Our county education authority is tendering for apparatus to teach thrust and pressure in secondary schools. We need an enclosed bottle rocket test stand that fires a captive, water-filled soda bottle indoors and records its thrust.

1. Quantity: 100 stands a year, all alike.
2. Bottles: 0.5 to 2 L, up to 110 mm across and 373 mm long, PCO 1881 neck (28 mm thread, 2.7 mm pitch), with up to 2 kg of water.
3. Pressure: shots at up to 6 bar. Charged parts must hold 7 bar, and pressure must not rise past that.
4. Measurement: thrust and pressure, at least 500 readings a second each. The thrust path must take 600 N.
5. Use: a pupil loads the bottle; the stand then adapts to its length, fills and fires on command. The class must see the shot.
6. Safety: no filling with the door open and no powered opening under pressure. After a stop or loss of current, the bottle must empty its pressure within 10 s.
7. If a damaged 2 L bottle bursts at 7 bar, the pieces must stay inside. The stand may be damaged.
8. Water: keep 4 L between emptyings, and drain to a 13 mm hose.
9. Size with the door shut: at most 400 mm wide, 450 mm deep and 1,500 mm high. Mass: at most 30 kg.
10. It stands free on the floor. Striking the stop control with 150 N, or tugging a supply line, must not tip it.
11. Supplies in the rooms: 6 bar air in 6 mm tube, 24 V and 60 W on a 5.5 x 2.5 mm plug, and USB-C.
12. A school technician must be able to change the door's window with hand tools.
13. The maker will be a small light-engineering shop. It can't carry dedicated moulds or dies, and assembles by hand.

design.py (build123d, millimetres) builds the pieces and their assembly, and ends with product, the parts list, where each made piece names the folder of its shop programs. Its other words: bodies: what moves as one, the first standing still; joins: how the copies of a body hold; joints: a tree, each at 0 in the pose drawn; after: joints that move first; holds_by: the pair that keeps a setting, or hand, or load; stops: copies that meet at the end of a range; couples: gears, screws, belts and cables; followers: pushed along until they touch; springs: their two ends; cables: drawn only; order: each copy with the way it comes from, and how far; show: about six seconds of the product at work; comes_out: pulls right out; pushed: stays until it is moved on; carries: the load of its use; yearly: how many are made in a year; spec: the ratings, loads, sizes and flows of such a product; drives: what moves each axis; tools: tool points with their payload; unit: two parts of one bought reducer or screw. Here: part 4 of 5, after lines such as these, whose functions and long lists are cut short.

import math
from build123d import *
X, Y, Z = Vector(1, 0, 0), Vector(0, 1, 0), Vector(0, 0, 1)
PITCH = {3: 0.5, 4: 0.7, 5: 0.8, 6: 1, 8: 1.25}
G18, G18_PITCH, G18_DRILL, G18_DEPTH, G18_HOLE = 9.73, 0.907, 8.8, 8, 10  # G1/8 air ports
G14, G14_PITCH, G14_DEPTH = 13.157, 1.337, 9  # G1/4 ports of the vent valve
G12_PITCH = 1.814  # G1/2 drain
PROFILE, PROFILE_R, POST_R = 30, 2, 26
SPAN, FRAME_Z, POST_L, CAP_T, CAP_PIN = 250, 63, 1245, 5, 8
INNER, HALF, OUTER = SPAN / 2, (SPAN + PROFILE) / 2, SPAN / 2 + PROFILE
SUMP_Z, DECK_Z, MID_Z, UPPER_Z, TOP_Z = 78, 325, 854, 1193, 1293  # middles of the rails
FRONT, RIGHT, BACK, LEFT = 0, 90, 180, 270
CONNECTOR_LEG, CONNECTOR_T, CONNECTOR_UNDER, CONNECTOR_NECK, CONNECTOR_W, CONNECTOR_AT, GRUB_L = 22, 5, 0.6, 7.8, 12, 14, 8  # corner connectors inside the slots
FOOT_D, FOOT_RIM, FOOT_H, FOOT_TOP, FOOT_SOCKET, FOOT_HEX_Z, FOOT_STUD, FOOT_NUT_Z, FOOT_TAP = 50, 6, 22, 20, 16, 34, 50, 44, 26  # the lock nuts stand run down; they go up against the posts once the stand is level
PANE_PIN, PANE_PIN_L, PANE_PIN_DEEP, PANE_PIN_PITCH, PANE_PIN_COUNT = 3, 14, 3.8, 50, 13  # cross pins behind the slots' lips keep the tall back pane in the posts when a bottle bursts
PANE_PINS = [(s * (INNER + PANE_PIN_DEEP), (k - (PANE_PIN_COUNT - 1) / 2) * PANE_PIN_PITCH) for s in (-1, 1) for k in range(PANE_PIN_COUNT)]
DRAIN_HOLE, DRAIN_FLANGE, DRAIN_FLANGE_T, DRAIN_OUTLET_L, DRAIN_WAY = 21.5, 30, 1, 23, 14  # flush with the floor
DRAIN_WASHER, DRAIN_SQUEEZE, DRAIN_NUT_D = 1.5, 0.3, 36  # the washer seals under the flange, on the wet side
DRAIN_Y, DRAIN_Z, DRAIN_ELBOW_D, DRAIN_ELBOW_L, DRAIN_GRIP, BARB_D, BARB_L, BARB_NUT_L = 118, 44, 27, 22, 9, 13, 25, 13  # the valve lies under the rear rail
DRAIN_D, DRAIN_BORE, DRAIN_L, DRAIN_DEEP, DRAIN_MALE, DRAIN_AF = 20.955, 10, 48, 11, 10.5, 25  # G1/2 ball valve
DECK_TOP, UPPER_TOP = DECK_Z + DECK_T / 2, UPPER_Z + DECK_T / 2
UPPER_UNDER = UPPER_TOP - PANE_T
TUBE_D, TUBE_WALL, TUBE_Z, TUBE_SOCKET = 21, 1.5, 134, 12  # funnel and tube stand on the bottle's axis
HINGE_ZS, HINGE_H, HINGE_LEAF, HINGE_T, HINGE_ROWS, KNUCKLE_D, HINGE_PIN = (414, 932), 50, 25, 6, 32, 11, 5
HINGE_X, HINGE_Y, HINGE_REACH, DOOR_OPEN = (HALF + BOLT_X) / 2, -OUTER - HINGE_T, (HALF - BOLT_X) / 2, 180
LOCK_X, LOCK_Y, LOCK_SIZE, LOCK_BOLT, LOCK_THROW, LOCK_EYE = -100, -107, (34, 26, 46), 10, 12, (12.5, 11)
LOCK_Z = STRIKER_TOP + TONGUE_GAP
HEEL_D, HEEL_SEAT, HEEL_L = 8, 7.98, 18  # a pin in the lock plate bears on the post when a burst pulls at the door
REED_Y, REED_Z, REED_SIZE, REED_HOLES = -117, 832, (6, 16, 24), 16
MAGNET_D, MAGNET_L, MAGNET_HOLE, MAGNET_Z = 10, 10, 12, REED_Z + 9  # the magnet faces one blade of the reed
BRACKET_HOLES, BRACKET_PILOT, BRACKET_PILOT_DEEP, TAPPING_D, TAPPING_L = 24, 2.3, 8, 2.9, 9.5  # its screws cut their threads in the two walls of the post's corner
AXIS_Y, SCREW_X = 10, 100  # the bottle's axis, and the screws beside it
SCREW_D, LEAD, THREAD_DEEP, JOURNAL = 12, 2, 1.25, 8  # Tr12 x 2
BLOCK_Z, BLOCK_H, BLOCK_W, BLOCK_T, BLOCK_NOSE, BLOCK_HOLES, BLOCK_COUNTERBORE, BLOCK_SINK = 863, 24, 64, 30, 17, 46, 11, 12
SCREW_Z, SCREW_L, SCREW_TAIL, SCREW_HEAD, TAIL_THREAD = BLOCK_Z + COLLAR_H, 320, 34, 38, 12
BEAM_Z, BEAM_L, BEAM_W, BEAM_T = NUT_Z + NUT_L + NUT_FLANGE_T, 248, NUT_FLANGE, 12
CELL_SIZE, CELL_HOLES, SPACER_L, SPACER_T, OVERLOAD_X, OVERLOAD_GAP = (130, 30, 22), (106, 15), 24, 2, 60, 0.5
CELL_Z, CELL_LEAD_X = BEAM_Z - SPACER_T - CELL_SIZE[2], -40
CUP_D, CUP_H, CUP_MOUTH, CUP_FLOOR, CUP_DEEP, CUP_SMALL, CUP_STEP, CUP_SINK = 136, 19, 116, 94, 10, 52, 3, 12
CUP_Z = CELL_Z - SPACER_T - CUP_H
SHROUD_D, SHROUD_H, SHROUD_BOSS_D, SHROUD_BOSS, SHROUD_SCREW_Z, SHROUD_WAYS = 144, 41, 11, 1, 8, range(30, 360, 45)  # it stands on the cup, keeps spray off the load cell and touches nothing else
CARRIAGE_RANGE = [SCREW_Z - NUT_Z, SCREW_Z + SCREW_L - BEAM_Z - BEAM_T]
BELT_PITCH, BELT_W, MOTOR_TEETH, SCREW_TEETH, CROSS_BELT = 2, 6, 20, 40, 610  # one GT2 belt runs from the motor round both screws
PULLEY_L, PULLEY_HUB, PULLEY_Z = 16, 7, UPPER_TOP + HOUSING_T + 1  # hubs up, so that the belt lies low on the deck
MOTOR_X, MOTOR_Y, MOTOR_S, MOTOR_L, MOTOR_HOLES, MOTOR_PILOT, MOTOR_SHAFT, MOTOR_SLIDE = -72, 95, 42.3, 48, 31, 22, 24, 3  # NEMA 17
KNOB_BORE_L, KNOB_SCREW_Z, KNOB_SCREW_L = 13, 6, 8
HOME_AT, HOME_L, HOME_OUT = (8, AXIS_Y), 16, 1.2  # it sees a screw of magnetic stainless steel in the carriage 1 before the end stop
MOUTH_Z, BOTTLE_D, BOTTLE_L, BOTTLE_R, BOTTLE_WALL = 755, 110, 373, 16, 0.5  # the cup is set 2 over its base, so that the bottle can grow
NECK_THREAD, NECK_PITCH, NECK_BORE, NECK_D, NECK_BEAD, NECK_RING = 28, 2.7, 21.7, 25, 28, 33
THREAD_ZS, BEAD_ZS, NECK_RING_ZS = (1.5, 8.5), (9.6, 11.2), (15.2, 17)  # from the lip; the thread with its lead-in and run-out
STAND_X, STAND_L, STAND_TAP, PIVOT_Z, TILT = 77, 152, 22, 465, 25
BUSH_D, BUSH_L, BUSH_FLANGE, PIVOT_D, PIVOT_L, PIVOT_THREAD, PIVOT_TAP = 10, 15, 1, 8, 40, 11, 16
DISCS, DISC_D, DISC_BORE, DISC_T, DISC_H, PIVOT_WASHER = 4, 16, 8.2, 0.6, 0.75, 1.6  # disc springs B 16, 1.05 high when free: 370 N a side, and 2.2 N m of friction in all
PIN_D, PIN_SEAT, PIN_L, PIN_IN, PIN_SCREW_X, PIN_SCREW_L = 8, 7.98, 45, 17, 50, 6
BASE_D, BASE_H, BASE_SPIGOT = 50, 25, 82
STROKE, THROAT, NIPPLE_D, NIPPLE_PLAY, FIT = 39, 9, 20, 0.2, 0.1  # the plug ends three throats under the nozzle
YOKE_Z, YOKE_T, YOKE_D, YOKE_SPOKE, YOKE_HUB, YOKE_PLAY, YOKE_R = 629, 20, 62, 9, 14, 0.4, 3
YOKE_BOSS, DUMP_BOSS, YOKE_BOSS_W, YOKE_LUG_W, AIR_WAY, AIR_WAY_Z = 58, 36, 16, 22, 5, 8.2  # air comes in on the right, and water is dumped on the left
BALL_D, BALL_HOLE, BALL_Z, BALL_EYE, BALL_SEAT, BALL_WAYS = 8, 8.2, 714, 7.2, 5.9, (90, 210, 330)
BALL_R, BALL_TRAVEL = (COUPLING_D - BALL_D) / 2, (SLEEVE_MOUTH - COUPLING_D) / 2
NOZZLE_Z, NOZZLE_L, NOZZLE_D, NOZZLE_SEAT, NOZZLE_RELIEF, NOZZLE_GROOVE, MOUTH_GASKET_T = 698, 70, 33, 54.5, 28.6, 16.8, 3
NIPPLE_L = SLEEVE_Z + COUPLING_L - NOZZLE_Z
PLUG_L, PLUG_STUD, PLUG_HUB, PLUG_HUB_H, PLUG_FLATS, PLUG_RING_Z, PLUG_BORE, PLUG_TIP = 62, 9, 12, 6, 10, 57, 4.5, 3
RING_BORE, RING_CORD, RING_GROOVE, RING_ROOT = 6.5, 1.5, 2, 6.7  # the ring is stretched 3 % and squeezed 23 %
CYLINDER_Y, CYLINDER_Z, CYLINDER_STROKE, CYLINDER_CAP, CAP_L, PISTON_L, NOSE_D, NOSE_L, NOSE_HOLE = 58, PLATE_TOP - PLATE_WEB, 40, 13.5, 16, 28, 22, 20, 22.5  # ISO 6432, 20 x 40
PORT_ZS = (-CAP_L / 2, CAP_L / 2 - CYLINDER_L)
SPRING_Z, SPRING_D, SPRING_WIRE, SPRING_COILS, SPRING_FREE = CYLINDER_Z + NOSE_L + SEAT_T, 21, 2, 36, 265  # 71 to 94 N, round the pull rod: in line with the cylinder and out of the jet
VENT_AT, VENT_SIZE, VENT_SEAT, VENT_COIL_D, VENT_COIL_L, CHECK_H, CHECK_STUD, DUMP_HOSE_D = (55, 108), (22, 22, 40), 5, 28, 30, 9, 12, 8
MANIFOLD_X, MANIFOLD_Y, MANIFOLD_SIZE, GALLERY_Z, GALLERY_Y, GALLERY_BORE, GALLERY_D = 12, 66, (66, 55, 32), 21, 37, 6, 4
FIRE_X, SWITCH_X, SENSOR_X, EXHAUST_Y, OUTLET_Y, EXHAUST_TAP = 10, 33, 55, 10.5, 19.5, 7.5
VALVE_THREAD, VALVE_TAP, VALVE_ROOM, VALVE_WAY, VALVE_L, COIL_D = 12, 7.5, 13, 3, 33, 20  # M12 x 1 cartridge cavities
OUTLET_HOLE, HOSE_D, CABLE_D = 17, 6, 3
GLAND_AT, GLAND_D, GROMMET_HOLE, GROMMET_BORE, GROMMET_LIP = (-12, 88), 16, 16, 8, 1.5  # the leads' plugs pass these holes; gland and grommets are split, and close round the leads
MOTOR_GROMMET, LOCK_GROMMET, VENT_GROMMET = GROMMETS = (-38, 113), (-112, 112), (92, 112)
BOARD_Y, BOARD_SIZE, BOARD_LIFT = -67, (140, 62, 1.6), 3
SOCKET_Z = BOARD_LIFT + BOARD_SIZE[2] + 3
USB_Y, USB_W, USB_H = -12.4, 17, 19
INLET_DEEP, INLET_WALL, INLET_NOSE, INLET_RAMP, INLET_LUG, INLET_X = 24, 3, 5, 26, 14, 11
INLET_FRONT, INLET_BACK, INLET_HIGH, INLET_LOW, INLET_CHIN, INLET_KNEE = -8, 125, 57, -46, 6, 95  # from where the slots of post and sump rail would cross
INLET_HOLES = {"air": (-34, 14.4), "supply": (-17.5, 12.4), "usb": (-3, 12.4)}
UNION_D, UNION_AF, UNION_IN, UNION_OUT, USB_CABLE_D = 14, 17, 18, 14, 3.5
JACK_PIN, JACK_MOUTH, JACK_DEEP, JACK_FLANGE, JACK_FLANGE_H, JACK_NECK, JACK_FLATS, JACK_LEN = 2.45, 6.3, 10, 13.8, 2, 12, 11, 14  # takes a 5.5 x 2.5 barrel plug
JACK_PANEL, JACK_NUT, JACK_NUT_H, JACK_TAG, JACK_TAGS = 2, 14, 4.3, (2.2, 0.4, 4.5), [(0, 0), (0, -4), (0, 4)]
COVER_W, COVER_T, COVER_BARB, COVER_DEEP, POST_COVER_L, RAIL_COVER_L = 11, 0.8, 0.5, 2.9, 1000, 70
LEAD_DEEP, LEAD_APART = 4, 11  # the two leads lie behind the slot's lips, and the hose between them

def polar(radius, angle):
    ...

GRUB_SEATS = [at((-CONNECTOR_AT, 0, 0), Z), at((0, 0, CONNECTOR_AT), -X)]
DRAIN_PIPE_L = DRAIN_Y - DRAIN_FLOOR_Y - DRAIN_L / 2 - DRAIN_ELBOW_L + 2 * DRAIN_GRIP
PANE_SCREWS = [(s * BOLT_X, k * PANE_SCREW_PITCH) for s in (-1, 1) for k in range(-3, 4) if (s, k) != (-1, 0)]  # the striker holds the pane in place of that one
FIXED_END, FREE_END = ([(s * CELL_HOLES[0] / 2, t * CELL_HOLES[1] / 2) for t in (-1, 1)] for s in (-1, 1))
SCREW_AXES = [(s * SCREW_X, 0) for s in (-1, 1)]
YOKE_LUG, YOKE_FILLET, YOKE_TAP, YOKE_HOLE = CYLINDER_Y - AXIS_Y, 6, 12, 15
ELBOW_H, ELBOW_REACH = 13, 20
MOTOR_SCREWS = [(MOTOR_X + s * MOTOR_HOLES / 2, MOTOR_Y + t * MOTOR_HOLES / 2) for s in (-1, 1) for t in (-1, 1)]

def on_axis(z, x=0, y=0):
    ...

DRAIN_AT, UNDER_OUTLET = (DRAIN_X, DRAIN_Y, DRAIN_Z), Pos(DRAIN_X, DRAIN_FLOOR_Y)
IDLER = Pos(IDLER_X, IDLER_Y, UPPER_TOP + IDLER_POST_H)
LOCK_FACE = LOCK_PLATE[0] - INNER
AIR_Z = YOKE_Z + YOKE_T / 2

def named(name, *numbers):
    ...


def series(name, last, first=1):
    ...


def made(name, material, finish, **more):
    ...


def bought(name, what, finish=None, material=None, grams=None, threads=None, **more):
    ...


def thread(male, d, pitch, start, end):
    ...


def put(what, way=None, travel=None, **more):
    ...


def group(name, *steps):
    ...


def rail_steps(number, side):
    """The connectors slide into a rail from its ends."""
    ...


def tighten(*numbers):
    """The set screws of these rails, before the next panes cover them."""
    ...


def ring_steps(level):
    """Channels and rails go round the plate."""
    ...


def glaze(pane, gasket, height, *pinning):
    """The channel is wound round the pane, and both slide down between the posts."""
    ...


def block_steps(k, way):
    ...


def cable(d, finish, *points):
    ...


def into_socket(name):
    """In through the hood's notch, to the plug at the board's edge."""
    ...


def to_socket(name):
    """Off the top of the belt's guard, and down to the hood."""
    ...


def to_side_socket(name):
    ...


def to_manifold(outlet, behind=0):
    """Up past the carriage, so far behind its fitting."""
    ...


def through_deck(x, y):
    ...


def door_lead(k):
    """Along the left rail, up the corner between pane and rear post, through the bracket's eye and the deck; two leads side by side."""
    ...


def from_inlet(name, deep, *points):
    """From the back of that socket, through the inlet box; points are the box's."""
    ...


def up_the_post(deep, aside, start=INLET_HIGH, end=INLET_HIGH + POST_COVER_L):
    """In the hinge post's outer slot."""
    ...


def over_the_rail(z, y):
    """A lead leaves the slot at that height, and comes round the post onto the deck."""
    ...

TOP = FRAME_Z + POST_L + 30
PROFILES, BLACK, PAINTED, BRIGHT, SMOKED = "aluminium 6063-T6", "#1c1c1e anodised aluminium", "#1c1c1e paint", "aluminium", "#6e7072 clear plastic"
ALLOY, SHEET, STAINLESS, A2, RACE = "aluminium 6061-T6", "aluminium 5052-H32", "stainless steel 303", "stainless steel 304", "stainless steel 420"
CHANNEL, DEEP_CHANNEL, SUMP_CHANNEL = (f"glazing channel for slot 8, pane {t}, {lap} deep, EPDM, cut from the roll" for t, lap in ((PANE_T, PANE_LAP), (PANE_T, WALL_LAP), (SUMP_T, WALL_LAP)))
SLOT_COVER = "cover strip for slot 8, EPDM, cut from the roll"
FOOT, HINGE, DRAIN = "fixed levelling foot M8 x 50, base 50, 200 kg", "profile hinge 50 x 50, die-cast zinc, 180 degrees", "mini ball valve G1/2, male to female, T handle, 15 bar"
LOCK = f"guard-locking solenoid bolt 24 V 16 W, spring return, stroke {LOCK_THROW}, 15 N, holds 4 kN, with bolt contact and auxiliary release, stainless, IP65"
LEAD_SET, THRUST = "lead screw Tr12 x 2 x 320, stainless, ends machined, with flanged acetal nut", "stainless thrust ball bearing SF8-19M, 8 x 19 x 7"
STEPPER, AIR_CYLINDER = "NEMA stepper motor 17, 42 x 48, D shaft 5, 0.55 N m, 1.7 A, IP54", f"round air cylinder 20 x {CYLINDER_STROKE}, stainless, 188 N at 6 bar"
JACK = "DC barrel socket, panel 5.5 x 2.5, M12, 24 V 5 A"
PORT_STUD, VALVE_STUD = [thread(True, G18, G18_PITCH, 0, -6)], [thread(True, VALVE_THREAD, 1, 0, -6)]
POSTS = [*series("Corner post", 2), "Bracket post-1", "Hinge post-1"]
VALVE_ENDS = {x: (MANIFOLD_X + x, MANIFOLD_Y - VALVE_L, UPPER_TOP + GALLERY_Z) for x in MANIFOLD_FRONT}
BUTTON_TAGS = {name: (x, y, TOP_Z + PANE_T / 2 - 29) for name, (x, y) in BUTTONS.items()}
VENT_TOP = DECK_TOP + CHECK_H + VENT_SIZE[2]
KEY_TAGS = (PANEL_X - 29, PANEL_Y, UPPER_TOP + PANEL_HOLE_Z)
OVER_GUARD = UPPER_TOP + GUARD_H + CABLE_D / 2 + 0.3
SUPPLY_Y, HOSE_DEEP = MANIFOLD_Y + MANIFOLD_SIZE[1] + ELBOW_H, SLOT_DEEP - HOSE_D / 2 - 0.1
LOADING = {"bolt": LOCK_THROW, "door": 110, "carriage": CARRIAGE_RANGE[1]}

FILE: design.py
def hammer_nut(name, size):
    return bought(name, f"hammer nut for profile 30, slot 8, M{size}, stainless", "stainless steel", A2, 3.2, [thread(False, size, PITCH[size], 1.6, -4.2)])


def drain_thread(male, start, end):
    return thread(male, DRAIN_D, G12_PITCH, start, end)


def vent_thread(male, start, end):
    return thread(male, G14, G14_PITCH, start, end)


def black_screw(name, what):
    return bought(name, what, "blackened steel", A2)


def bright_screw(name, what):
    return bought(name, what, "stainless steel", A2)


product = {
    "name": "Enclosed bottle rocket test stand",
    "yearly": 100,
    "pieces": {
        **made("Corner post", PROFILES, BLACK), **made("Bracket post", PROFILES, BLACK), **made("Hinge post", PROFILES, BLACK), **made("Rail", PROFILES, BLACK),
        **bought("Round cap", "end cap for profile 30 x 30, round corner, nylon, ribbed pin", "black plastic", "PA6", 4),
        **bought("Square cap", "end cap for profile 30 x 30, nylon, ribbed pin", "black plastic", "PA6", 5),
        **bought("Connector", "inner corner connector for profile 30, slot 8, two M6, steel", "blackened steel", "steel", 18,
                 [thread(False, 6, PITCH[6], *[(grub * Pos(0, 0, -z)).position for z in (CONNECTOR_UNDER, CONNECTOR_UNDER + CONNECTOR_T)]) for grub in GRUB_SEATS]),
        **black_screw("Connector screw", f"ISO4026 M6x{GRUB_L}"),
        **bought("Foot stud", FOOT, "blackened steel", "steel", 34, [thread(True, 8, PITCH[8], FOOT_HEX_Z, FOOT_HEX_Z + FOOT_STUD)]),
        **bought("Foot base", FOOT, "#55565a steel", "PA6", 32), **black_screw("Foot nut", "ISO4032 M8"),
        **made("Sump pane", "PC", SMOKED), **made("Vent pane", "PC", SMOKED), **made("Side pane", "PC", SMOKED), **made("Lock pane", "PC", SMOKED), **made("Upper pane", "PC", SMOKED),
        **made("Back pane", "PC", SMOKED), **made("Door pane", "PC", SMOKED), **made("Floor", "PC", "#1b2427 plastic"), **made("Roof", "PC", SMOKED),
        **bought("Sump pane gasket", SUMP_CHANNEL + ", 960 long", "black rubber", "rubber EPDM"), **bought("Side pane gasket", DEEP_CHANNEL + ", 1530 long", "black rubber", "rubber EPDM"),
        **bought("Upper pane gasket", DEEP_CHANNEL + ", 1150 long", "black rubber", "rubber EPDM"), **bought("Back pane gasket", DEEP_CHANNEL + ", 2200 long, pierced for the pins", "black rubber", "rubber EPDM"),
        **bright_screw("Back pane pin", f"ISO2338 {PANE_PIN}x{PANE_PIN_L}"),
        **bought("Deck gasket", CHANNEL + ", 250 long", "black rubber", "rubber EPDM"),
        **bought("Door seal", "soft lip door seal for slot 8, EPDM, cut from the roll, 2180 long", "black rubber", "rubber EPDM"),
        **bought("Sump sealant", "MS polymer sealant, bead 4", "black rubber", "rubber"),
        **made("Chamber deck", SHEET, BLACK), **made("Upper deck", SHEET, BLACK), **made("Funnel", ALLOY, BRIGHT), **made("Down tube", ALLOY, BRIGHT),
        **black_screw("Funnel screw", "ISO10642 M4x10"),
        **bought("Drain valve", DRAIN, "nickel", "brass", 95, [drain_thread(True, (-DRAIN_L / 2, 0, 0), (DRAIN_MALE - DRAIN_L / 2, 0, 0)), drain_thread(False, (DRAIN_L / 2, 0, 0), (DRAIN_L / 2 - DRAIN_DEEP, 0, 0))]),
        **bought("Drain handle", DRAIN, PAINTED, "aluminium", 8),
        **bought("Drain outlet", "flush tank outlet G1/2, flange 30 x 1, glass-filled nylon", "black plastic", "PA6-GF30", 7, [drain_thread(True, -DRAIN_FLANGE_T, -DRAIN_OUTLET_L)]),  # the drain's pipe threads are sealed with PTFE tape
        **bought("Drain washer", "flat sealing washer G1/2, 21 x 28 x 1.5, EPDM", "black rubber", "rubber EPDM"),
        **bought("Drain nut", f"back nut G1/2, flange {DRAIN_NUT_D}, glass-filled nylon", "black plastic", "PA6-GF30", 4, [drain_thread(False, 0, 7)]),
        **bought("Drain elbow", "threaded elbow G1/2, female, polypropylene", "black plastic", "PP", 12, [drain_thread(False, way * DRAIN_ELBOW_L, way * (DRAIN_ELBOW_L - DRAIN_GRIP - 1)) for way in (Z, Y)]),
        **bought("Drain pipe", f"pipe nipple G1/2, {DRAIN_PIPE_L:g} long, polypropylene", "black plastic", "PP", 21, [drain_thread(True, 0, 14), drain_thread(True, DRAIN_PIPE_L, DRAIN_PIPE_L - 14)]),
        **bought("Hose tail", "hose tail G1/2 female, for 13 mm hose, polypropylene", "black plastic", "PP", 5, [drain_thread(False, 0, DRAIN_GRIP + 1)]),

        **made("Door frame", ALLOY, BLACK), **black_screw("Door pane screw", "ISO7380 M3x10"),
        **bought("Door pane washer", "large washer M3, 3.2 x 9 x 0.8, ISO 7093, stainless, black", "blackened steel", A2, 0.35),
        **bought("Post leaf", HINGE, PAINTED, "zinc", 50), **bought("Door leaf", HINGE, PAINTED, "zinc", 45),
        **bright_screw("Post leaf screw", "ISO10642 M5x12"), **bright_screw("Door leaf screw", "ISO10642 M5x16"),
        **bought("Hinge slot nut", "slot nut with sprung ball for profile 30, slot 8, M5, stainless", "stainless steel", A2, 5.5, [thread(False, 5, PITCH[5], 1.6, -4.2)]),
        **bought("Handle", "bow handle for profiles, 114 long, holes 92 apart, nylon", "black plastic", "PA6", 45), **bright_screw("Handle screw", "ISO4762 M5x25"),
        **made("Striker", A2, "stainless steel"), **bought("Door magnet", f"MAGNET {MAGNET_D}x{MAGNET_L}"),
        **made("Lock plate", ALLOY, BLACK), **black_screw("Lock plate screw", "ISO4762 M5x16"), **black_screw("Lock plate washer", "ISO7089 M5"), **hammer_nut("Lock slot nut", 5),
        **bought("Heel pin", f"grooved pin {HEEL_D} x {HEEL_L}, ISO 8745, stainless", "stainless steel", A2, 7),
        **bought("Door lock", LOCK, "blackened steel", A2, 165), **bought("Lock bolt", LOCK, "stainless steel", "stainless steel 430", 20), **black_screw("Lock screw", "ISO7380 M6x12"),
        **bought("Door switch", "reed door switch, normally open, 100 V 1 A, with lead", "black plastic", "PA6", 5), **black_screw("Door switch screw", "ISO7380 M3x12"),
        **made("Cable bracket", "PA12", "#35363a plastic"), **bright_screw("Bracket screw", f"TAPPING {TAPPING_D}x{TAPPING_L}"),

        **made("Bearing block", ALLOY, BLACK), **black_screw("Block screw", "ISO4762 M6x25"), **hammer_nut("Block slot nut", 6),
        **bought("Bearing outer ring", "BEARING 608", material=RACE), **bought("Bearing inner ring", "BEARING 608", material=RACE),
        **bought("Thrust housing washer", THRUST, "stainless steel", RACE, 3), **bought("Thrust shaft washer", THRUST, "stainless steel", RACE, 6), **bright_screw("Thrust nut", "ISO7040 M8"),
        **made("Stop collar", ALLOY, BLACK),
        **bought("Lead screw", LEAD_SET, "#4a4b4e steel", A2, 269, [thread(True, JOURNAL, PITCH[8], -SCREW_TAIL, TAIL_THREAD - SCREW_TAIL)]),
        **bought("Lead nut", LEAD_SET, "black plastic", "acetal (POM)", 52), **black_screw("Nut screw", "ISO4762 M4x20"),
        **made("Carriage plate", ALLOY, BLACK),
        **bought("Load cell", "single-point load cell 60 kg, 130 x 30 x 22, 2 mV/V, IP65", BLACK, "aluminium", 170,
                 [thread(False, 6, PITCH[6], (x, y, 0), (x, y, CELL_SIZE[2])) for x, y in FIXED_END + FREE_END]),
        **made("Cell spacer", SHEET, BRIGHT), **black_screw("Cell screw", "ISO10642 M6x25"), **made("Cup", ALLOY, BLACK), **black_screw("Cup screw", "ISO7380 M6x20"),
        **made("Shroud", "PA12", "black plastic"), **bright_screw("Shroud washer", "ISO7089 M4"), **bright_screw("Shroud screw", "ISO4762 M4x12"),
        **black_screw("Overload stop", "ISO4026 M6x12"), **made("Bearing housing", ALLOY, BLACK), **black_screw("Housing screw", "ISO10642 M3x8"),
        **bought("Motor", STEPPER, PAINTED, "steel", 360, [thread(False, 3, PITCH[3], (x - MOTOR_X, y - MOTOR_Y, 0), (x - MOTOR_X, y - MOTOR_Y, -4.5)) for x, y in MOTOR_SCREWS]),
        **bought("Motor shaft", STEPPER, "steel", "steel", 5), **black_screw("Motor screw", "ISO7380 M3x8"),
        **bought("Motor pulley", "timing pulley GT2, 20 teeth, 6 mm belt, bore 5", BRIGHT, "aluminium", 6, [thread(False, 3, PITCH[3], (0, 8, PULLEY_HUB / 2), (0, 2.5, PULLEY_HUB / 2))]),
        **bought("Screw pulley", "timing pulley GT2, 40 teeth, 6 mm belt, bore 8", BRIGHT, "aluminium", 16, [thread(False, 4, PITCH[4], (0, 9, PULLEY_HUB / 2), (0, 4, PULLEY_HUB / 2))]),
        **black_screw("Motor pulley screw", "ISO4026 M3x5"), **black_screw("Pulley screw", "ISO4026 M4x5"), **made("Hand knob", ALLOY, BRIGHT), **bright_screw("Knob screw", f"ISO4026 M4x{KNOB_SCREW_L}"),
        **bought("Cross belt", f"timing belt GT2, 6 wide, endless, {CROSS_BELT} long", "black rubber", "rubber CR", 5),
        **made("Idler post", ALLOY, BLACK), **bought("Idler inner ring", "BEARING 6000"), **bought("Idler outer ring", "BEARING 6000"),
        **black_screw("Idler screw", "ISO7380 M4x16"), **bought("Home target", "ISO10642 M5x10", "stainless steel", RACE),
        **bought("Home switch", "inductive proximity switch M8 x 1, 16 long, 2 mm, 24 V NPN", "nickel", "brass", 8, [thread(True, 8, 1, 0, HOME_L)]),
        **bought("Home switch nut", "thin panel nut M8x1, hexagon 13, 4 thick, brass", "nickel", "brass", 3, [thread(False, 8, 1, 0, 4)]),

        **made("Short post", PROFILES, BLACK), **black_screw("Short post screw", "ISO7380 M8x20"),
        **bought("Pivot bush", "flanged plain bush 8 x 10 x 15, flange 15, plastic", "dark grey plastic", "PA6", 0.7),
        **bought("Pivot screw", f"shoulder screw 8 x {PIVOT_L}, M6, low head, stainless, black, with locking patch", "blackened steel", A2, 20, [thread(True, 6, PITCH[6], 0, -PIVOT_THREAD)]),
        **black_screw("Pivot washer", "ISO7089 M8"), **bought("Disc springs", f"stack of {DISCS} disc springs DIN 2093 B, 16 x 8.2 x 0.6, in series, stainless, black", "blackened steel", "stainless spring steel 301", 2.8),
        **bright_screw("Pin screw", f"ISO7380 M5x{PIN_SCREW_L}"),
        **bought("Stop pin", f"grooved pin {PIN_D} x {PIN_L}, ISO 8745, stainless", "stainless steel", A2, 17.5), **made("Rest post", ALLOY, BLACK), **black_screw("Rest post screw", "ISO7380 M6x20"),
        **black_screw("Rest bolt", "ISO4017 M6x20"), **black_screw("Rest nut", "ISO4035 M6"),
        **made("Fixture plate", ALLOY, "#3a3a36 anodised aluminium"), **made("Column base", ALLOY, BLACK), **bright_screw("Base screw", "ISO4762 M5x20"),
        **made("Column", ALLOY, BRIGHT), **bright_screw("Column screw", "ISO10642 M4x10"), **made("Release spring", A2, "stainless steel"), **made("Spring seat", "acetal (POM)", "black plastic"),
        **made("Coupling", STAINLESS, "stainless steel"), **made("Buffer", "rubber EPDM", "black rubber"), **bought("Ball", f"BALL {BALL_D}", material=RACE),
        **made("Sleeve", ALLOY, "#77776a anodised aluminium"),
        **bought("Grip screw", "knurled thumb screw M4 x 5, head 11 x 8 of red aluminium, stainless stud", "#8a2a24 anodised aluminium", "aluminium", 2, [thread(True, 4, PITCH[4], 0, -5)]),
        **made("Yoke", ALLOY, BRIGHT, threads=[thread(False, 8, PITCH[8], YOKE_T, YOKE_T - YOKE_TAP)]), **bright_screw("Sleeve screw", "ISO4762 M3x30"),
        **made("Plug", STAINLESS, "stainless steel", threads=[thread(True, 8, PITCH[8], -2, -PLUG_STUD)]), **bought("Plug ring", f"ORING {RING_BORE}x{RING_CORD}", material="rubber NBR"),

        **bought("Cylinder", AIR_CYLINDER, "#3a3b3e steel", A2, 153,
                 [thread(True, NOSE_D, 1.5, 0, NOSE_L), *[thread(False, G18, G18_PITCH, (0, CYLINDER_CAP, z), (0, CYLINDER_CAP - 7, z)) for z in PORT_ZS]]),
        **bought("Cylinder rod", AIR_CYLINDER, "stainless steel", A2, 61, [thread(True, 8, PITCH[8], 24, 44)]),
        **bought("Cylinder nut", "cylinder nose nut M22x1.5, hexagon 27, 8 thick, stainless", "stainless steel", A2, 16, [thread(False, NOSE_D, 1.5, 0, 8)]),
        **bought("Cylinder elbow", "push-in pneumatic throttle elbow G1/8, 6 mm tube, swivel, needle for both ways with lock nut, 10 bar", "black plastic", "brass", 20, PORT_STUD),
        **bought("Breather", "sintered bronze breather G1/8", "brass", "brass", 8, PORT_STUD),
        **made("Pull rod", ALLOY, BRIGHT), **bright_screw("Pull rod nut", "ISO4035 M8"), **bright_screw("Pull rod screw", "ISO4762 M6x30"),
        **made("Nozzle", ALLOY, BRIGHT), **made("Mouth gasket", "rubber EPDM", "black rubber"),
        **bought("Bottle", "PET soda bottle 2 L, PCO 1881 neck", "#24425c plastic", "PET", 54, [thread(True, NECK_THREAD, NECK_PITCH, *THREAD_ZS)], prop=True),

        **made("Manifold", ALLOY, BLACK), **black_screw("Manifold screw", "ISO4762 M4x30"),
        **bought("Fill valve", "cartridge solenoid valve 2/2, normally closed, M12 x 1, 24 V 4 W, 10 bar", "black plastic", "brass", 45, VALVE_STUD),
        **bought("Fire valve", "cartridge solenoid valve 3/2, normally closed, M12 x 1, 24 V 4 W, 10 bar", "black plastic", "brass", 45, VALVE_STUD),
        **bought("Silencer", "sintered bronze silencer M5", "brass", "brass", 2, [thread(True, 5, PITCH[5], 0, -4)]),
        **bought("Vent valve", "direct-acting solenoid valve 2/2, normally open, for water and air, G1/4, seat 5, 24 V 12 W, 7 bar, IP65", "black plastic", "brass", 180,
                 [vent_thread(False, 0, G14_DEPTH), vent_thread(False, VENT_SIZE[2], VENT_SIZE[2] - G14_DEPTH)]),
        **bought("Check valve", "bulkhead check valve G1/4, opens at 0.1 bar, for water, 10 bar", "nickel", "brass", 32, [vent_thread(True, 0, -CHECK_STUD), vent_thread(True, CHECK_H, CHECK_H + G14_DEPTH - 1)]),
        **bought("Check valve nut", "back nut G1/4, brass", "nickel", "brass", 5, [vent_thread(False, 0, 5)]),
        **bought("Dump elbow", "push-in elbow G1/8, 8 mm tube, swivel, for water, 10 bar", "black plastic", "brass", 14, PORT_STUD),
        **bought("Dump fitting", "push-in fitting G1/4, 8 mm tube, straight, for water, 10 bar", "nickel", "brass", 16, [vent_thread(True, 0, -6)]),
        **bought("Pressure switch", "pressure switch G1/8, normally closed, opens at 0.3 bar, 10 bar proof, 24 V 4 A", "stainless steel", A2, 30, PORT_STUD),
        **bought("Pressure sensor", "pressure transmitter 0 to 10 bar, G1/8, 24 V, 4 to 20 mA", "stainless steel", A2, 35, PORT_STUD),
        **bought("Relief valve", "safety relief valve G1/8, set to 6.3 bar", "brass", "brass", 20, PORT_STUD),
        **bought("Supply elbow", "push-in pneumatic elbow G1/8, 6 mm tube, swivel, 10 bar", "black plastic", "brass", 12, PORT_STUD),
        **bought("Hose fitting", "push-in pneumatic fitting G1/8, 6 mm tube, straight, 10 bar", "#20222b plastic", "brass", 8, PORT_STUD),
        **made("Switch panel", SHEET, BLACK), **black_screw("Panel screw", "ISO7380 M4x6"),
        **bought("Stop button", "emergency stop button 16 mm, latching, normally closed, 24 V 3 A", "red plastic", "PA6", 18, [thread(True, 16, 1, 0, -10)]),
        **bought("Jog button", "push button 16 mm, momentary, normally open, 24 V 3 A", "blackened steel", "zinc", 14, [thread(True, 16, 1, 0, -10)]),
        **bought("Key switch", "key switch 16 mm, off-on, 24 V 3 A", "blackened steel", "zinc", 25, [thread(True, 16, 1, 0, -10)]),
        **bought("Supply socket", JACK, "black plastic", "PA6-GF30", 2, [thread(True, JACK_NECK, 1, -JACK_LEN, 0)]), **bought("Socket contacts", JACK, "nickel", "brass", 0.45),
        **bought("Switch nut", "thin panel nut M16x1, hexagon 19, 2.5 thick, brass", "nickel", "brass", 2, [thread(False, 16, 1, 0, 2.5)]),
        **bought("Socket nut", JACK, "nickel", "brass", 2, [thread(False, JACK_NECK, 1, -JACK_PANEL - JACK_NUT_H, -JACK_PANEL)]),
        **made("Control board", "FR4", "green plastic"), **bought("Board spacer", "round spacer M3 x 3, bore 3.2, outside 6, nylon", "black plastic", "PA6", 0.1),
        **bright_screw("Board screw", "ISO7380 M3x8"), **made("Hood", "PA12", "black plastic"), **black_screw("Hood screw", "ISO7380 M3x6"),
        **bought("Grommet", "slit rubber grommet for a 16 mm hole, 16 x 8, 4 mm panel", "black rubber", "rubber EPDM", flexible=True),
        **bought("Cable gland", "split cable gland M16 x 1.5, with slit insert for cable 2.5 to 4 mm, nylon, IP66", "black plastic", "PA6", 8, [thread(True, GLAND_D, 1.5, 0, -8)]),
        **made("Belt guard", "PA12", "black plastic"), **black_screw("Guard screw", "ISO7380 M3x6"),

        **made("Inlet box", "PA12", "black plastic"), **black_screw("Inlet box screw", "ISO7380 M5x10"), **hammer_nut("Inlet slot nut", 5),
        **bought("Air inlet", "push-in bulkhead union with check valve, 6 mm tube, M14 x 1, 10 bar", "nickel", "brass", 20, [thread(True, UNION_D, 1, 0, 4 - UNION_IN)]),
        **bought("Air inlet nut", "thin panel nut M14x1, hexagon 17, 4 thick, brass", "nickel", "brass", 3, [thread(False, UNION_D, 1, 0, 4)]),
        **bought("USB socket", "USB-C panel socket, M12, moulded on a 1.5 m lead with plug, 5 V 3 A", "black plastic", "PA6", 4, [thread(True, JACK_NECK, 1, -JACK_LEN, 0)]),
        **bought("USB socket nut", "thin panel nut M12x1, hexagon 14, 3 thick, brass", "nickel", "brass", 1.5, [thread(False, JACK_NECK, 1, 0, 3)]),
        **bought("Post slot cover", f"{SLOT_COVER}, {POST_COVER_L} long", "black rubber", "rubber EPDM"), **bought("Rail slot cover", f"{SLOT_COVER}, {RAIL_COVER_L} long", "black rubber", "rubber EPDM"),
    },
    "bodies": {
        "frame": POSTS,
        "door": ["Door frame-1", "Door pane-1", *series("Door pane washer", len(PANE_SCREWS)), *series("Door pane screw", len(PANE_SCREWS)), *series("Door leaf", 2), *series("Door leaf screw", 4),
                 "Handle-1", *series("Handle screw", 2), "Striker-1", "Door magnet-1"],
        "bolt": ["Lock bolt-1"],
        "carriage": ["Carriage plate-1", *series("Lead nut", 2), *series("Nut screw", 8), "Load cell-1", *series("Cell spacer", 2), *series("Cell screw", 2), "Cup-1", *series("Cup screw", 2), "Overload stop-1", "Home target-1",
                     "Shroud-1", *series("Shroud washer", len(SHROUD_WAYS)), *series("Shroud screw", len(SHROUD_WAYS))],
        "left screw": ["Lead screw-1", *named("Bearing inner ring", 1, 3), "Thrust shaft washer-1", "Thrust nut-1", "Stop collar-1", "Screw pulley-1", "Pulley screw-1", "Hand knob-1", "Knob screw-1"],
        "right screw": ["Lead screw-2", *named("Bearing inner ring", 2, 4), "Thrust shaft washer-2", "Thrust nut-2", "Stop collar-2", "Screw pulley-2", "Pulley screw-2"],
        "idler": ["Idler outer ring-1"],
        "rotor": ["Motor shaft-1", "Motor pulley-1", "Motor pulley screw-1"],
        "fixture": ["Fixture plate-1", *series("Pivot screw", 2), *series("Pivot washer", 2), *series("Disc springs", 2), *series("Stop pin", 2), *series("Pin screw", 2), "Column base-1", *series("Base screw", 4),
                    "Column-1", *series("Column screw", 4), "Release spring-1", "Spring seat-1", "Coupling-1", "Buffer-1", "Cylinder-1", "Cylinder nut-1", "Cylinder elbow-1", "Breather-1"],
        "release": ["Yoke-1", "Sleeve-1", *series("Grip screw", 2), *series("Sleeve screw", 4), "Plug-1", "Plug ring-1", "Cylinder rod-1", "Pull rod-1", "Pull rod nut-1", "Pull rod screw-1", "Hose fitting-1", "Dump elbow-1"],
        "nozzle": ["Nozzle-1", "Mouth gasket-1"],
        "bottle": ["Bottle-1"],
        **{f"ball {k}": [f"Ball-{k}"] for k in (1, 2, 3)},
        "drain handle": ["Drain handle-1"],
    },
    "joins": [
        *[[f"Round cap-{k}", post, "press"] for k, post in enumerate(POSTS[:3], 1)],
        *[[f"Square cap-{k}", post, "press"] for k, post in enumerate(["Hinge post-1", *series("Short post", 2)], 1)],
        *[[f"Pivot bush-{k}", f"Short post-{(k + 1) // 2}", "press"] for k in range(1, 5)],
        *[[f"Stop pin-{k}", "Fixture plate-1", "press"] for k in (1, 2)],
        *[[f"Bearing outer ring-{k}", seat, "press"] for k, seat in enumerate([*series("Bearing block", 2), *series("Bearing housing", 2)], 1)],
        *[[f"Bearing inner ring-{k}", f"Lead screw-{2 - k % 2}", "press"] for k in range(1, 5)],  # push fits: the balls keep the rings in place, and the screws' heads float in theirs
        ["Idler inner ring-1", "Idler post-1", "press"], ["Heel pin-1", "Lock plate-1", "press"], ["Post slot cover-1", "Hinge post-1", "snap"], ["Rail slot cover-1", "Rail-10", "snap"],
        ["Plug-1", "Yoke-1", "glue"], ["Overload stop-1", "Carriage plate-1", "glue"], ["Home target-1", "Carriage plate-1", "glue"],  # anaerobic compound, which seals and locks their threads
        ["Sump sealant-1", "Floor-1", "glue"], ["Down tube-1", "Funnel-1", "glue"], ["Door magnet-1", "Door frame-1", "glue"],
    ],
    "joints": [
        # Only this long bottle must be swung out before the carriage comes down; over a short one it moves with the door shut. With the door open it runs only while the jog button is held.
        {"name": "carriage", "type": "slide", "on": "frame", "moves": "carriage", "at": [0, AXIS_Y, BEAM_Z], "axis": [0, 0, 1], "range": CARRIAGE_RANGE, "after": {"bolt": LOCK_THROW, "door": 110, "tilt": TILT}},
        {"name": "left screw", "type": "hinge", "on": "frame", "moves": "left screw", "at": [-SCREW_X, AXIS_Y, BLOCK_Z], "axis": [0, 0, 1]},
        {"name": "right screw", "type": "hinge", "on": "frame", "moves": "right screw", "at": [SCREW_X, AXIS_Y, BLOCK_Z], "axis": [0, 0, 1]},
        {"name": "idler", "type": "hinge", "on": "frame", "moves": "idler", "at": list(IDLER.position), "axis": [0, 0, 1]},
        {"name": "rotor", "type": "hinge", "on": "frame", "moves": "rotor", "at": [MOTOR_X, MOTOR_Y, UPPER_UNDER], "axis": [0, 0, 1]},
        {"name": "bolt", "type": "slide", "on": "frame", "moves": "bolt", "at": [LOCK_X, LOCK_Y, LOCK_Z], "axis": [0, 0, 1], "range": [0, LOCK_THROW]},
        {"name": "door", "type": "hinge", "on": "frame", "moves": "door", "at": [HINGE_X, HINGE_Y, HINGE_ZS[0]], "axis": [0, 0, 1], "range": [0, DOOR_OPEN], "after": {"bolt": LOCK_THROW}},
        {"name": "tilt", "type": "hinge", "on": "frame", "moves": "fixture", "at": [0, 0, PIVOT_Z], "axis": [1, 0, 0], "range": [0, TILT], "after": LOADING, "holds_by": ["Pivot washer-1", "Pivot bush-1"]},
        {"name": "release", "type": "slide", "on": "fixture", "moves": "release", "at": [0, AXIS_Y, YOKE_Z], "axis": [0, 0, 1], "range": [-STROKE, 0]},
        {"name": "nozzle", "type": "slide", "on": "fixture", "moves": "nozzle", "at": [0, AXIS_Y, NOZZLE_Z], "axis": [0, 0, 1], "range": [0, NIPPLE_L + 5], "comes_out": True, "holds_by": "hand",
         "after": {**LOADING, "tilt": TILT, "release": -STROKE}},  # the balls lock it; once they are free, thrust or a hand lifts it
        {"name": "bottle", "type": "screw", "on": "nozzle", "moves": "bottle", "at": [0, AXIS_Y, MOUTH_Z], "axis": [0, 0, 1], "pitch": NECK_PITCH, "range": [0, 1800], "comes_out": True, "after": {**LOADING, "tilt": TILT}},
        *[{"name": f"ball {k}", "type": "slide", "on": "fixture", "moves": f"ball {k}", "at": list(on_axis(BALL_Z, *polar(BALL_R, a)).position), "axis": [*polar(1, a), 0], "range": [0, BALL_TRAVEL], "after": {"release": -STROKE}}
          for k, a in enumerate(BALL_WAYS, 1)],
        {"name": "drain", "type": "hinge", "on": "frame", "moves": "drain handle", "at": list(DRAIN_AT), "axis": [1, 0, 0], "range": [0, 90], "holds_by": ["Drain handle-1", "Drain valve-1"]},
    ],
    "stops": [
        {"joint": "carriage", "at": CARRIAGE_RANGE[0], "between": ["Lead nut-1", "Stop collar-1"]}, {"joint": "carriage", "at": CARRIAGE_RANGE[1], "between": ["Carriage plate-1", "Bearing housing-1"]},
        {"joint": "door", "at": 0, "between": ["Door pane-1", "Door seal-1"]}, {"joint": "door", "at": DOOR_OPEN, "between": ["Door leaf-1", "Post leaf-1"]},
        {"joint": "bolt", "at": 0, "between": ["Lock bolt-1", "Door lock-1"]}, {"joint": "bolt", "at": LOCK_THROW, "between": ["Lock bolt-1", "Door lock-1"]},
        {"joint": "tilt", "at": 0, "between": ["Fixture plate-1", "Rest bolt-1"]}, {"joint": "tilt", "at": TILT, "between": ["Stop pin-1", "Short post-1"]},
        {"joint": "release", "at": 0, "between": ["Yoke-1", "Coupling-1"]}, {"joint": "release", "at": -STROKE, "between": ["Sleeve-1", "Buffer-1"]},
        {"joint": "nozzle", "at": 0, "between": ["Nozzle-1", "Coupling-1"]},
    ],
    "couples": [
        {"follows": "left screw", "drive": "carriage", "ratio": -360 / LEAD, "between": ["Lead screw-1", "Lead nut-1"], "unit": True},
        {"follows": "right screw", "drive": "left screw", "between": ["Screw pulley-2", "Screw pulley-1"], "belt": "Cross belt-1"},
        {"follows": "idler", "drive": "left screw", "between": ["Idler outer ring-1", "Screw pulley-1"], "belt": "Cross belt-1", "crossed": True},  # it runs on the belt's back
        {"follows": "rotor", "drive": "left screw", "between": ["Motor pulley-1", "Screw pulley-1"], "belt": "Cross belt-1"},
    ],
    "followers": [{"joint": f"ball {k}", "between": [f"Ball-{k}", "Nozzle-1", "Sleeve-1"], "pushed": True} for k in (1, 2, 3)],
    "springs": [{"copy": "Release spring-1", "from": ["fixture", [0, CYLINDER_Y, SPRING_Z]], "to": ["release", [0, CYLINDER_Y, YOKE_Z]]}],
    "drives": [
        # What the motor can do: 0.34 N m at 1.5 A a phase, x 2, into screws of lead 2 at 23 %; half of that as the rating. The driver's setting of 0.3 A leaves about 98 N, to be measured.
        {"joint": "carriage", "by": ["Motor-1", "Motor shaft-1"], "rated": 250, "peak": 490, "speed": 10},
        # Pulling, on the supply's 6 bar, whatever the bottle is filled to. For loading it holds the sleeve down while the jog button is held.
        {"joint": "release", "by": ["Cylinder-1", "Cylinder rod-1"], "rated": 158, "peak": 158, "speed": 800},
        {"joint": "bolt", "by": ["Door lock-1", "Lock bolt-1"], "rated": 15, "peak": 15, "speed": 100},
    ],
    "tools": [{"on": "Cup-1", "at": [0, AXIS_Y, CUP_Z + CUP_DEEP], "payload_kg": 2}],  # the cup takes the thrust, and the full bottle's weight lies on the coupling
    # Air: 6 bar from outside, through the inlet's check valve and up the hinge post, to the fill and fire valves. The controller shuts the fill valve at the chosen pressure, 2.8 to 6 bar; the relief valve opens at 6.3.
    # The spring keeps the sleeve up with 71 N, against 50 N from the plug and the weight at 7 bar. The fire valve feeds the cylinder's rod side, and empties it through the silencer; the other side breathes.
    # The throttle elbow at the cylinder is set so that the sleeve is back up 0.3 s after the fire valve shuts, and locked: the yoke then meets buffer and coupling gently.
    # Water has a line of its own: without current the vent valve lets a bottle with 0.7 L at 6 bar down into the sump in 5 s. The check valve under it keeps the water of an uncharged bottle in.
    # Rails: 24 V 2.5 A from an outside adapter, by the supply socket and a 2.5 A fuse; 9 V 0.5 A from a step-down converter to the controller; 3.3 V from the controller. Data leave by the USB socket beside it.
    # Stop button and key switch: in series, in the 24 V of stepper driver, door bolt and all valves (cables "stop", "key").
    # Door switch and bolt contact: in series, on the coil of a relay that feeds the fill and vent valves; the controller reads each contact and the relay (cables "door", "lock").
    # Pressure switch: feeds the door bolt and the jog button only under 0.3 bar (cables "empty", "jog"). Before the bolt draws, the controller opens the throat for 3 s and closes it again. Stepper driver and fire valve are fed by the relay, or by the jog button while it is held.
    # Carriage motor: DRV8825, set to 0.3 A a phase (cable "motor"). No brake or encoder: the screws lock themselves, and steps are counted from the home switch (24 V NPN input, cable "home").
    # Door bolt 0.67 A, vent valve 0.5 A, fill and fire valves 0.17 A each: a MOSFET and a diode each (cables "lock", "vent", "fill", "fire").
    # Load cell and pressure sensor: an INA333 amplifies the bridge, and a 16-bit LTC1865L gives each 1,000 averaged samples a second (cables "cell", "pressure"). No fan.
    "cables": [
        cable(HOSE_D, "#1a2a9c plastic", ("release", (YOKE_BOSS + 4, AXIS_Y, AIR_Z), X), ("release", (YOKE_BOSS + 28, AXIS_Y, AIR_Z), X), ("release", (108, 32, 627), (0, 1, -0.4)), ("release", (86, 54, 620), -X),
              ("release", (62, 54, 620), -X), ("frame", (36, 82, 636), (0, 1, 1)), ("frame", (50, 100, 720), Z), *to_manifold(1)),
        cable(HOSE_D, "black plastic", *[("fixture", (-CYLINDER_CAP - ELBOW_H, CYLINDER_Y + y, CYLINDER_Z + PORT_ZS[0]), Y) for y in (6, 24)], ("fixture", (4, 110, 486), (0.7, 0, 1)), ("frame", (18, 88, 640), Z), ("frame", (22, 95, 860), Z), *to_manifold(0, 9.5)),
        cable(DUMP_HOSE_D, "black plastic", *[("release", (-DUMP_BOSS - ELBOW_H, AXIS_Y + y, AIR_Z), Y) for y in (6, 21)], ("release", (-24, 80, AIR_Z + 34), (1, 1.6, 0.8)), ("frame", (18, 122, 620), (0.3, 0, -1)),
              ("frame", (*VENT_AT, VENT_TOP + 40), -Z), ("frame", (*VENT_AT, VENT_TOP + 4), -Z)),
        cable(CABLE_D, "black rubber", ("carriage", (CELL_LEAD_X, AXIS_Y + CELL_SIZE[1] / 2 + 6, CELL_Z + CELL_SIZE[2] / 2), Y), ("carriage", (CELL_LEAD_X + 15, 72, CELL_Z + CELL_SIZE[2] / 2), (0.4, 1, 0)), ("carriage", (-19, 88, 1135), -Z),
              ("frame", (-9, 95, 1010), (1, 0.7, 0)), ("frame", (-2, 100, 1110), Z), ("frame", (*GLAND_AT, 1164), Z), ("frame", (*GLAND_AT, UPPER_TOP + 4), Z), ("frame", (-13, 70, OVER_GUARD), -Y), *to_socket("cell")),
        cable(CABLE_D, "black rubber", ("frame", (MOTOR_X + MOTOR_S / 2 + 3, MOTOR_Y, UPPER_UNDER + 6 - MOTOR_L), X), ("frame", (-35, 102, 1166), (0, 0.3, 1)), *through_deck(*MOTOR_GROMMET),
              ("frame", (-38, 95, OVER_GUARD), -Y), *to_socket("motor")),
        cable(CABLE_D, "black rubber", ("frame", (LOCK_X, LOCK_Y + 8, LOCK_Z + LOCK_SIZE[2]), Z), ("frame", (-104, -96, MID_Z + 2), Z), ("frame", (-119, -80, MID_Z + 20), (-1, 0.9, 0)), *door_lead(-1.4), *to_socket("lock")),
        cable(2, "black rubber", ("frame", (LOCK_FACE + REED_SIZE[0] / 2, REED_Y + REED_SIZE[1] / 2, REED_Z), Y), ("frame", (-113, -76, MID_Z + 4), Z), ("frame", (-122, -70, MID_Z + 17), (-1, 0.8, 0)), *door_lead(1.4), *to_socket("door")),
        cable(2.5, "black rubber", ("frame", (*HOME_AT, UPPER_UNDER - HOME_OUT + HOME_L), Z), ("frame", (3, 2, OVER_GUARD), (-1, -1.8, 0)), *to_socket("home")),
        cable(CABLE_D, "black rubber", ("frame", (MANIFOLD_X - VALVE_L, MANIFOLD_Y + GALLERY_Y, UPPER_TOP + GALLERY_Z), -X), ("frame", (-32, 92, UPPER_TOP + GALLERY_Z), -Y), *to_socket("fill")),
        *[cable(CABLE_D, "black rubber", ("frame", VALVE_ENDS[x], -Y), *to_socket(name)) for x, name in ((FIRE_X, "fire"), (SWITCH_X, "empty"), (SENSOR_X, "pressure"))],
        cable(CABLE_D, "black rubber", ("frame", (VENT_AT[0] - 24, VENT_AT[1], VENT_TOP - 6), Z), ("frame", (46, 128, 450), Z), ("frame", (46, 128, 900), Z), ("frame", (*VENT_GROMMET, 1150), Z), *through_deck(*VENT_GROMMET),
              ("frame", (84, 94, OVER_GUARD), (-0.3, -1, 0)), ("frame", (81, 38, OVER_GUARD), -Y), ("frame", (60, 15, OVER_GUARD), (-1, -0.3, 0)), *to_socket("vent")),
        cable(CABLE_D, "black rubber", ("frame", BUTTON_TAGS["stop"], -Z), ("frame", (-98, -78, UPPER_TOP + 26), -Z), *to_side_socket("stop")),
        cable(CABLE_D, "black rubber", ("frame", BUTTON_TAGS["jog"], -Z), ("frame", (-96, -65, UPPER_TOP + 24), -Z), *to_side_socket("jog")),
        cable(CABLE_D, "black rubber", ("frame", KEY_TAGS, -Y), ("frame", (85, 36, OVER_GUARD), -Y), ("frame", (66, 12, OVER_GUARD), (-1, -0.3, 0)), *to_socket("key")),
        cable(CABLE_D, "black rubber", *from_inlet("supply", JACK_LEN + JACK_TAG[2] - 1, ((3, 50, -12), (0, -1, 0.1)), ((2.5, 6, 6), (-0.2, -1, 0.7)), ((-LEAD_DEEP, -1.5, 16), (-0.2, -0.6, 1)), ((-LEAD_DEEP, -LEAD_APART / 2, 30), Z)),
              *up_the_post(LEAD_DEEP, -LEAD_APART / 2, end=1090), *over_the_rail(1205, -116), ("frame", (106, -88, UPPER_TOP + 4), Y), ("frame", (104, -40, UPPER_TOP + 4), Y),
              ("frame", (84, -19, UPPER_TOP + SOCKET_Z), -X), ("frame", (68, -19, UPPER_TOP + SOCKET_Z), -X), *into_socket("supply")),
        cable(USB_CABLE_D, "black rubber", *from_inlet("usb", JACK_LEN, ((3, 50, 0), (0, -1, 0)), ((4, 9, 7), (0, -1, 0.8)), ((-1, 1, 22), (-0.6, 0, 1)), ((-LEAD_DEEP, LEAD_APART / 2, 40), Z)),
              *up_the_post(LEAD_DEEP, LEAD_APART / 2, end=1078), *over_the_rail(1192, -110), *[("frame", (x, BOARD_Y + USB_Y, UPPER_TOP + SOCKET_Z), -X) for x in (92, BOARD_SIZE[0] / 2)]),
        cable(HOSE_D, "black plastic", *from_inlet("air", 4, ((INLET_X, INLET_BACK - UNION_IN, INLET_HOLES["air"][0]), -Y), ((INLET_X - 1, 24, -1), (-0.1, -1, 0.6)), ((3, 1.5, 30), (-0.35, -0.25, 1))),
              *up_the_post(HOSE_DEEP, 0), ("frame", (OUTER + 5, -HALF, 1170), (0.3, 0.1, 1)), ("frame", (OUTER + 7, -119, 1199), (-0.1, 1, 0.7)), ("frame", (150, -92, 1213), (-0.7, 1, 0.1)), ("frame", (HALF + 0.5, -64, 1210), (-0.05, 1, -0.35)),
              *[("frame", (HALF, y, UPPER_Z + PROFILE / 2 - HOSE_DEEP), Y) for y in (-RAIL_COVER_L / 2, RAIL_COVER_L / 2)], ("frame", (HALF, 66, 1209), (0, 1, 0.35)), ("frame", (116, 120, 1214), (-1, 1, 0)),
              *[("frame", (MANIFOLD_X + FIRE_X + x, SUPPLY_Y, UPPER_TOP + GALLERY_Z), -X) for x in (60, 6)]),
    ],
    "order": [
        put(POSTS),
        group("sump ring", put("Floor-1"), *ring_steps(0), put("Inlet slot nut-2", -Y, SPAN / 2), put("Drain washer-1", Z, 10), put("Drain outlet-1", Z, 30), put("Drain nut-1", -Z, 25), put("Drain elbow-1", -Z, 15), put("Drain pipe-1", Y, 15),
              put(["Drain valve-1", "Drain handle-1"], Y, 15), put("Hose tail-1", Y, 15)),
        put("@sump ring", Z, TOP - DRAIN_Z + DRAIN_AF), *tighten(1, 2, 3, 4),
        *[step for k, pane in enumerate([*series("Sump pane", 3), "Vent pane-1"], 1) for step in glaze(pane, f"Sump pane gasket-{k}", SUMP_Z)], put("Sump sealant-1", in_place="poured"),
        group("plug", put("Plug-1"), put("Plug ring-1", Z, 15)),
        group("yoke", put("Yoke-1"), put("@plug", Z, 15), put("Hose fitting-1", X, 12), put("Dump elbow-1", -X, 12)),
        group("head", put("Coupling-1"), put("Nozzle-1", Z, 45), *[put(f"Ball-{k}", Vector(*polar(1, a)), 15) for k, a in enumerate(BALL_WAYS, 1)], put("Buffer-1", Z, 110), put("Sleeve-1", Z, 130),
              put("@yoke", -Z, 75), put(series("Sleeve screw", 4), -Z, 35), put("Grip screw-1", -X, 10), put("Grip screw-2", X, 10)),
        group("fixture", put("Fixture plate-1"), put("Stop pin-1", -X, 20), put("Stop pin-2", X, 20), put(series("Pin screw", 2), -Y, 10), put(["Cylinder-1", "Cylinder rod-1"], -Z, 110), put("Cylinder nut-1", Z, 80),
              put("Column base-1", Z, 10), put(series("Base screw", 4), -Z, 40), put(["Cylinder elbow-1", "Breather-1"], -X, 10), put("Spring seat-1", Z, 70), put("Pull rod nut-1", Z, 25), put("Pull rod-1", Z, 20),
              put("Column-1", Z, BASE_SPIGOT + 7), put("Column screw-1", -X, 15), put("Column screw-2", X, 15), put("Release spring-1", Z, 160),
              put("@head", Z, 60), put("Column screw-3", -Y, 25), put("Column screw-4", Y, 25), put("Pull rod screw-1", Z, 35)),
        *[group(f"stand {k}", put(f"Short post-{k}"), put(f"Pivot bush-{2 * k - 1}", -X, 20), put(f"Pivot bush-{2 * k}", X, 20), put(f"Square cap-{k + 1}", Z, 12)) for k in (1, 2)],
        group("vent", put("Vent valve-1"), put("Check valve-1", -Z, 12), put("Dump fitting-1", Z, 10)),
        *[group(f"pivot {k}", put(f"Pivot screw-{k}"), put(f"Disc springs-{k}", way, 55), put(f"Pivot washer-{k}", way, 55)) for k, way in ((1, X), (2, -X))],
        group("deck ring", put("Chamber deck-1"), put("@vent", Z, 15), put("Check valve nut-1", -Z, 12), put("Funnel-1", -Z, 10), put(series("Funnel screw", 3), Z, 15), put("Down tube-1", -Z, 15),
              put("@stand 1", Z, 10), put("@stand 2", Z, 10), put(series("Short post screw", 2), -Z, 30), put("Rest post-1", Z, 10), put("Rest post screw-1", -Z, 25), put("Rest nut-1", Z, 10), put("Rest bolt-1", Z, 25),
              put("@fixture", Z, 150), put("@pivot 1", -X, 55), put("@pivot 2", X, 55), *ring_steps(1)),
        put("@deck ring", Z, TOP - TUBE_Z), *tighten(5, 6, 7, 8),
        *glaze("Side pane-1", "Side pane gasket-1", DECK_Z), *glaze("Lock pane-1", "Side pane gasket-2", DECK_Z), *glaze("Back pane-1", "Back pane gasket-1", DECK_Z, put(series("Back pane pin", len(PANE_PINS)), Y, PANE_PIN_L)),
        put("Door seal-1", Z, TOP - DECK_Z),
        group("right rail", put("Rail-17"), *block_steps(2, -X), *rail_steps(17, RIGHT)),
        group("lock plate", put("Lock plate-1"), put("Heel pin-1", -X, 12)),
        group("left rail", put("Rail-18"), *block_steps(1, X), put(series("Lock slot nut", 2), -Y, 60), put("@lock plate", X, 15), put(series("Lock plate washer", 2), X, 10), put(series("Lock plate screw", 2), X, 20),
              put(["Door lock-1", "Lock bolt-1"], X, 10), put(series("Lock screw", 2), X, 40), put("Door switch-1", X, 35), put(series("Door switch screw", 2), X, 35), *rail_steps(18, LEFT)),
        put("@right rail", Z, TOP - LOCK_Z + 20), put("@left rail", Z, TOP - LOCK_Z + 20), *tighten(17, 18),
        *glaze("Upper pane-1", "Upper pane gasket-1", MID_Z), *glaze("Upper pane-2", "Upper pane gasket-2", MID_Z),
        put("Mouth gasket-1", Z, 25), put("Bottle-1", Z, 25),
        group("carriage", put("Carriage plate-1"), put(["Lead screw-1", "Lead nut-1"], -Z, 80), put(["Lead screw-2", "Lead nut-2"], -Z, 80), put(series("Nut screw", 8), -Z, 60), put(series("Stop collar", 2), -Z, 40),
              put("Cell spacer-1", -Z, 10), put("Load cell-1", -Z, 50), put(series("Cell screw", 2), Z, 30), put("Cell spacer-2", -Z, 10), put("Cup-1", -Z, 30), put(series("Cup screw", 2), -Z, 40), put(["Overload stop-1", "Home target-1"], Z, 20),
              put("Shroud-1", -Z, 45), *[put(f"Shroud {piece}-{k}", Vector(*polar(1, a)), 13) for k, a in enumerate(SHROUD_WAYS, 1) for piece in ("washer", "screw")]),
        put("@carriage", Z, TOP - SCREW_Z + SCREW_TAIL), put(["Thrust housing washer-1", "Thrust shaft washer-1"], -Z, 25), put(["Thrust housing washer-2", "Thrust shaft washer-2"], -Z, 25),
        *[put(f"Thrust nut-{k}", path=[[0, 0, -100], [-x / 4, 0, 0], [0, -SPAN, 0]]) for k, (x, _) in enumerate(SCREW_AXES, 1)],
        group("manifold", put("Manifold-1"), put("Fill valve-1", -X, 25), put(["Fire valve-1", "Pressure switch-1", "Pressure sensor-1"], -Y, 35), put(["Relief valve-1", "Silencer-1"], Z, 10), put("Supply elbow-1", Y, 10),
              put(series("Hose fitting", 3, 2), -Z, 10)),
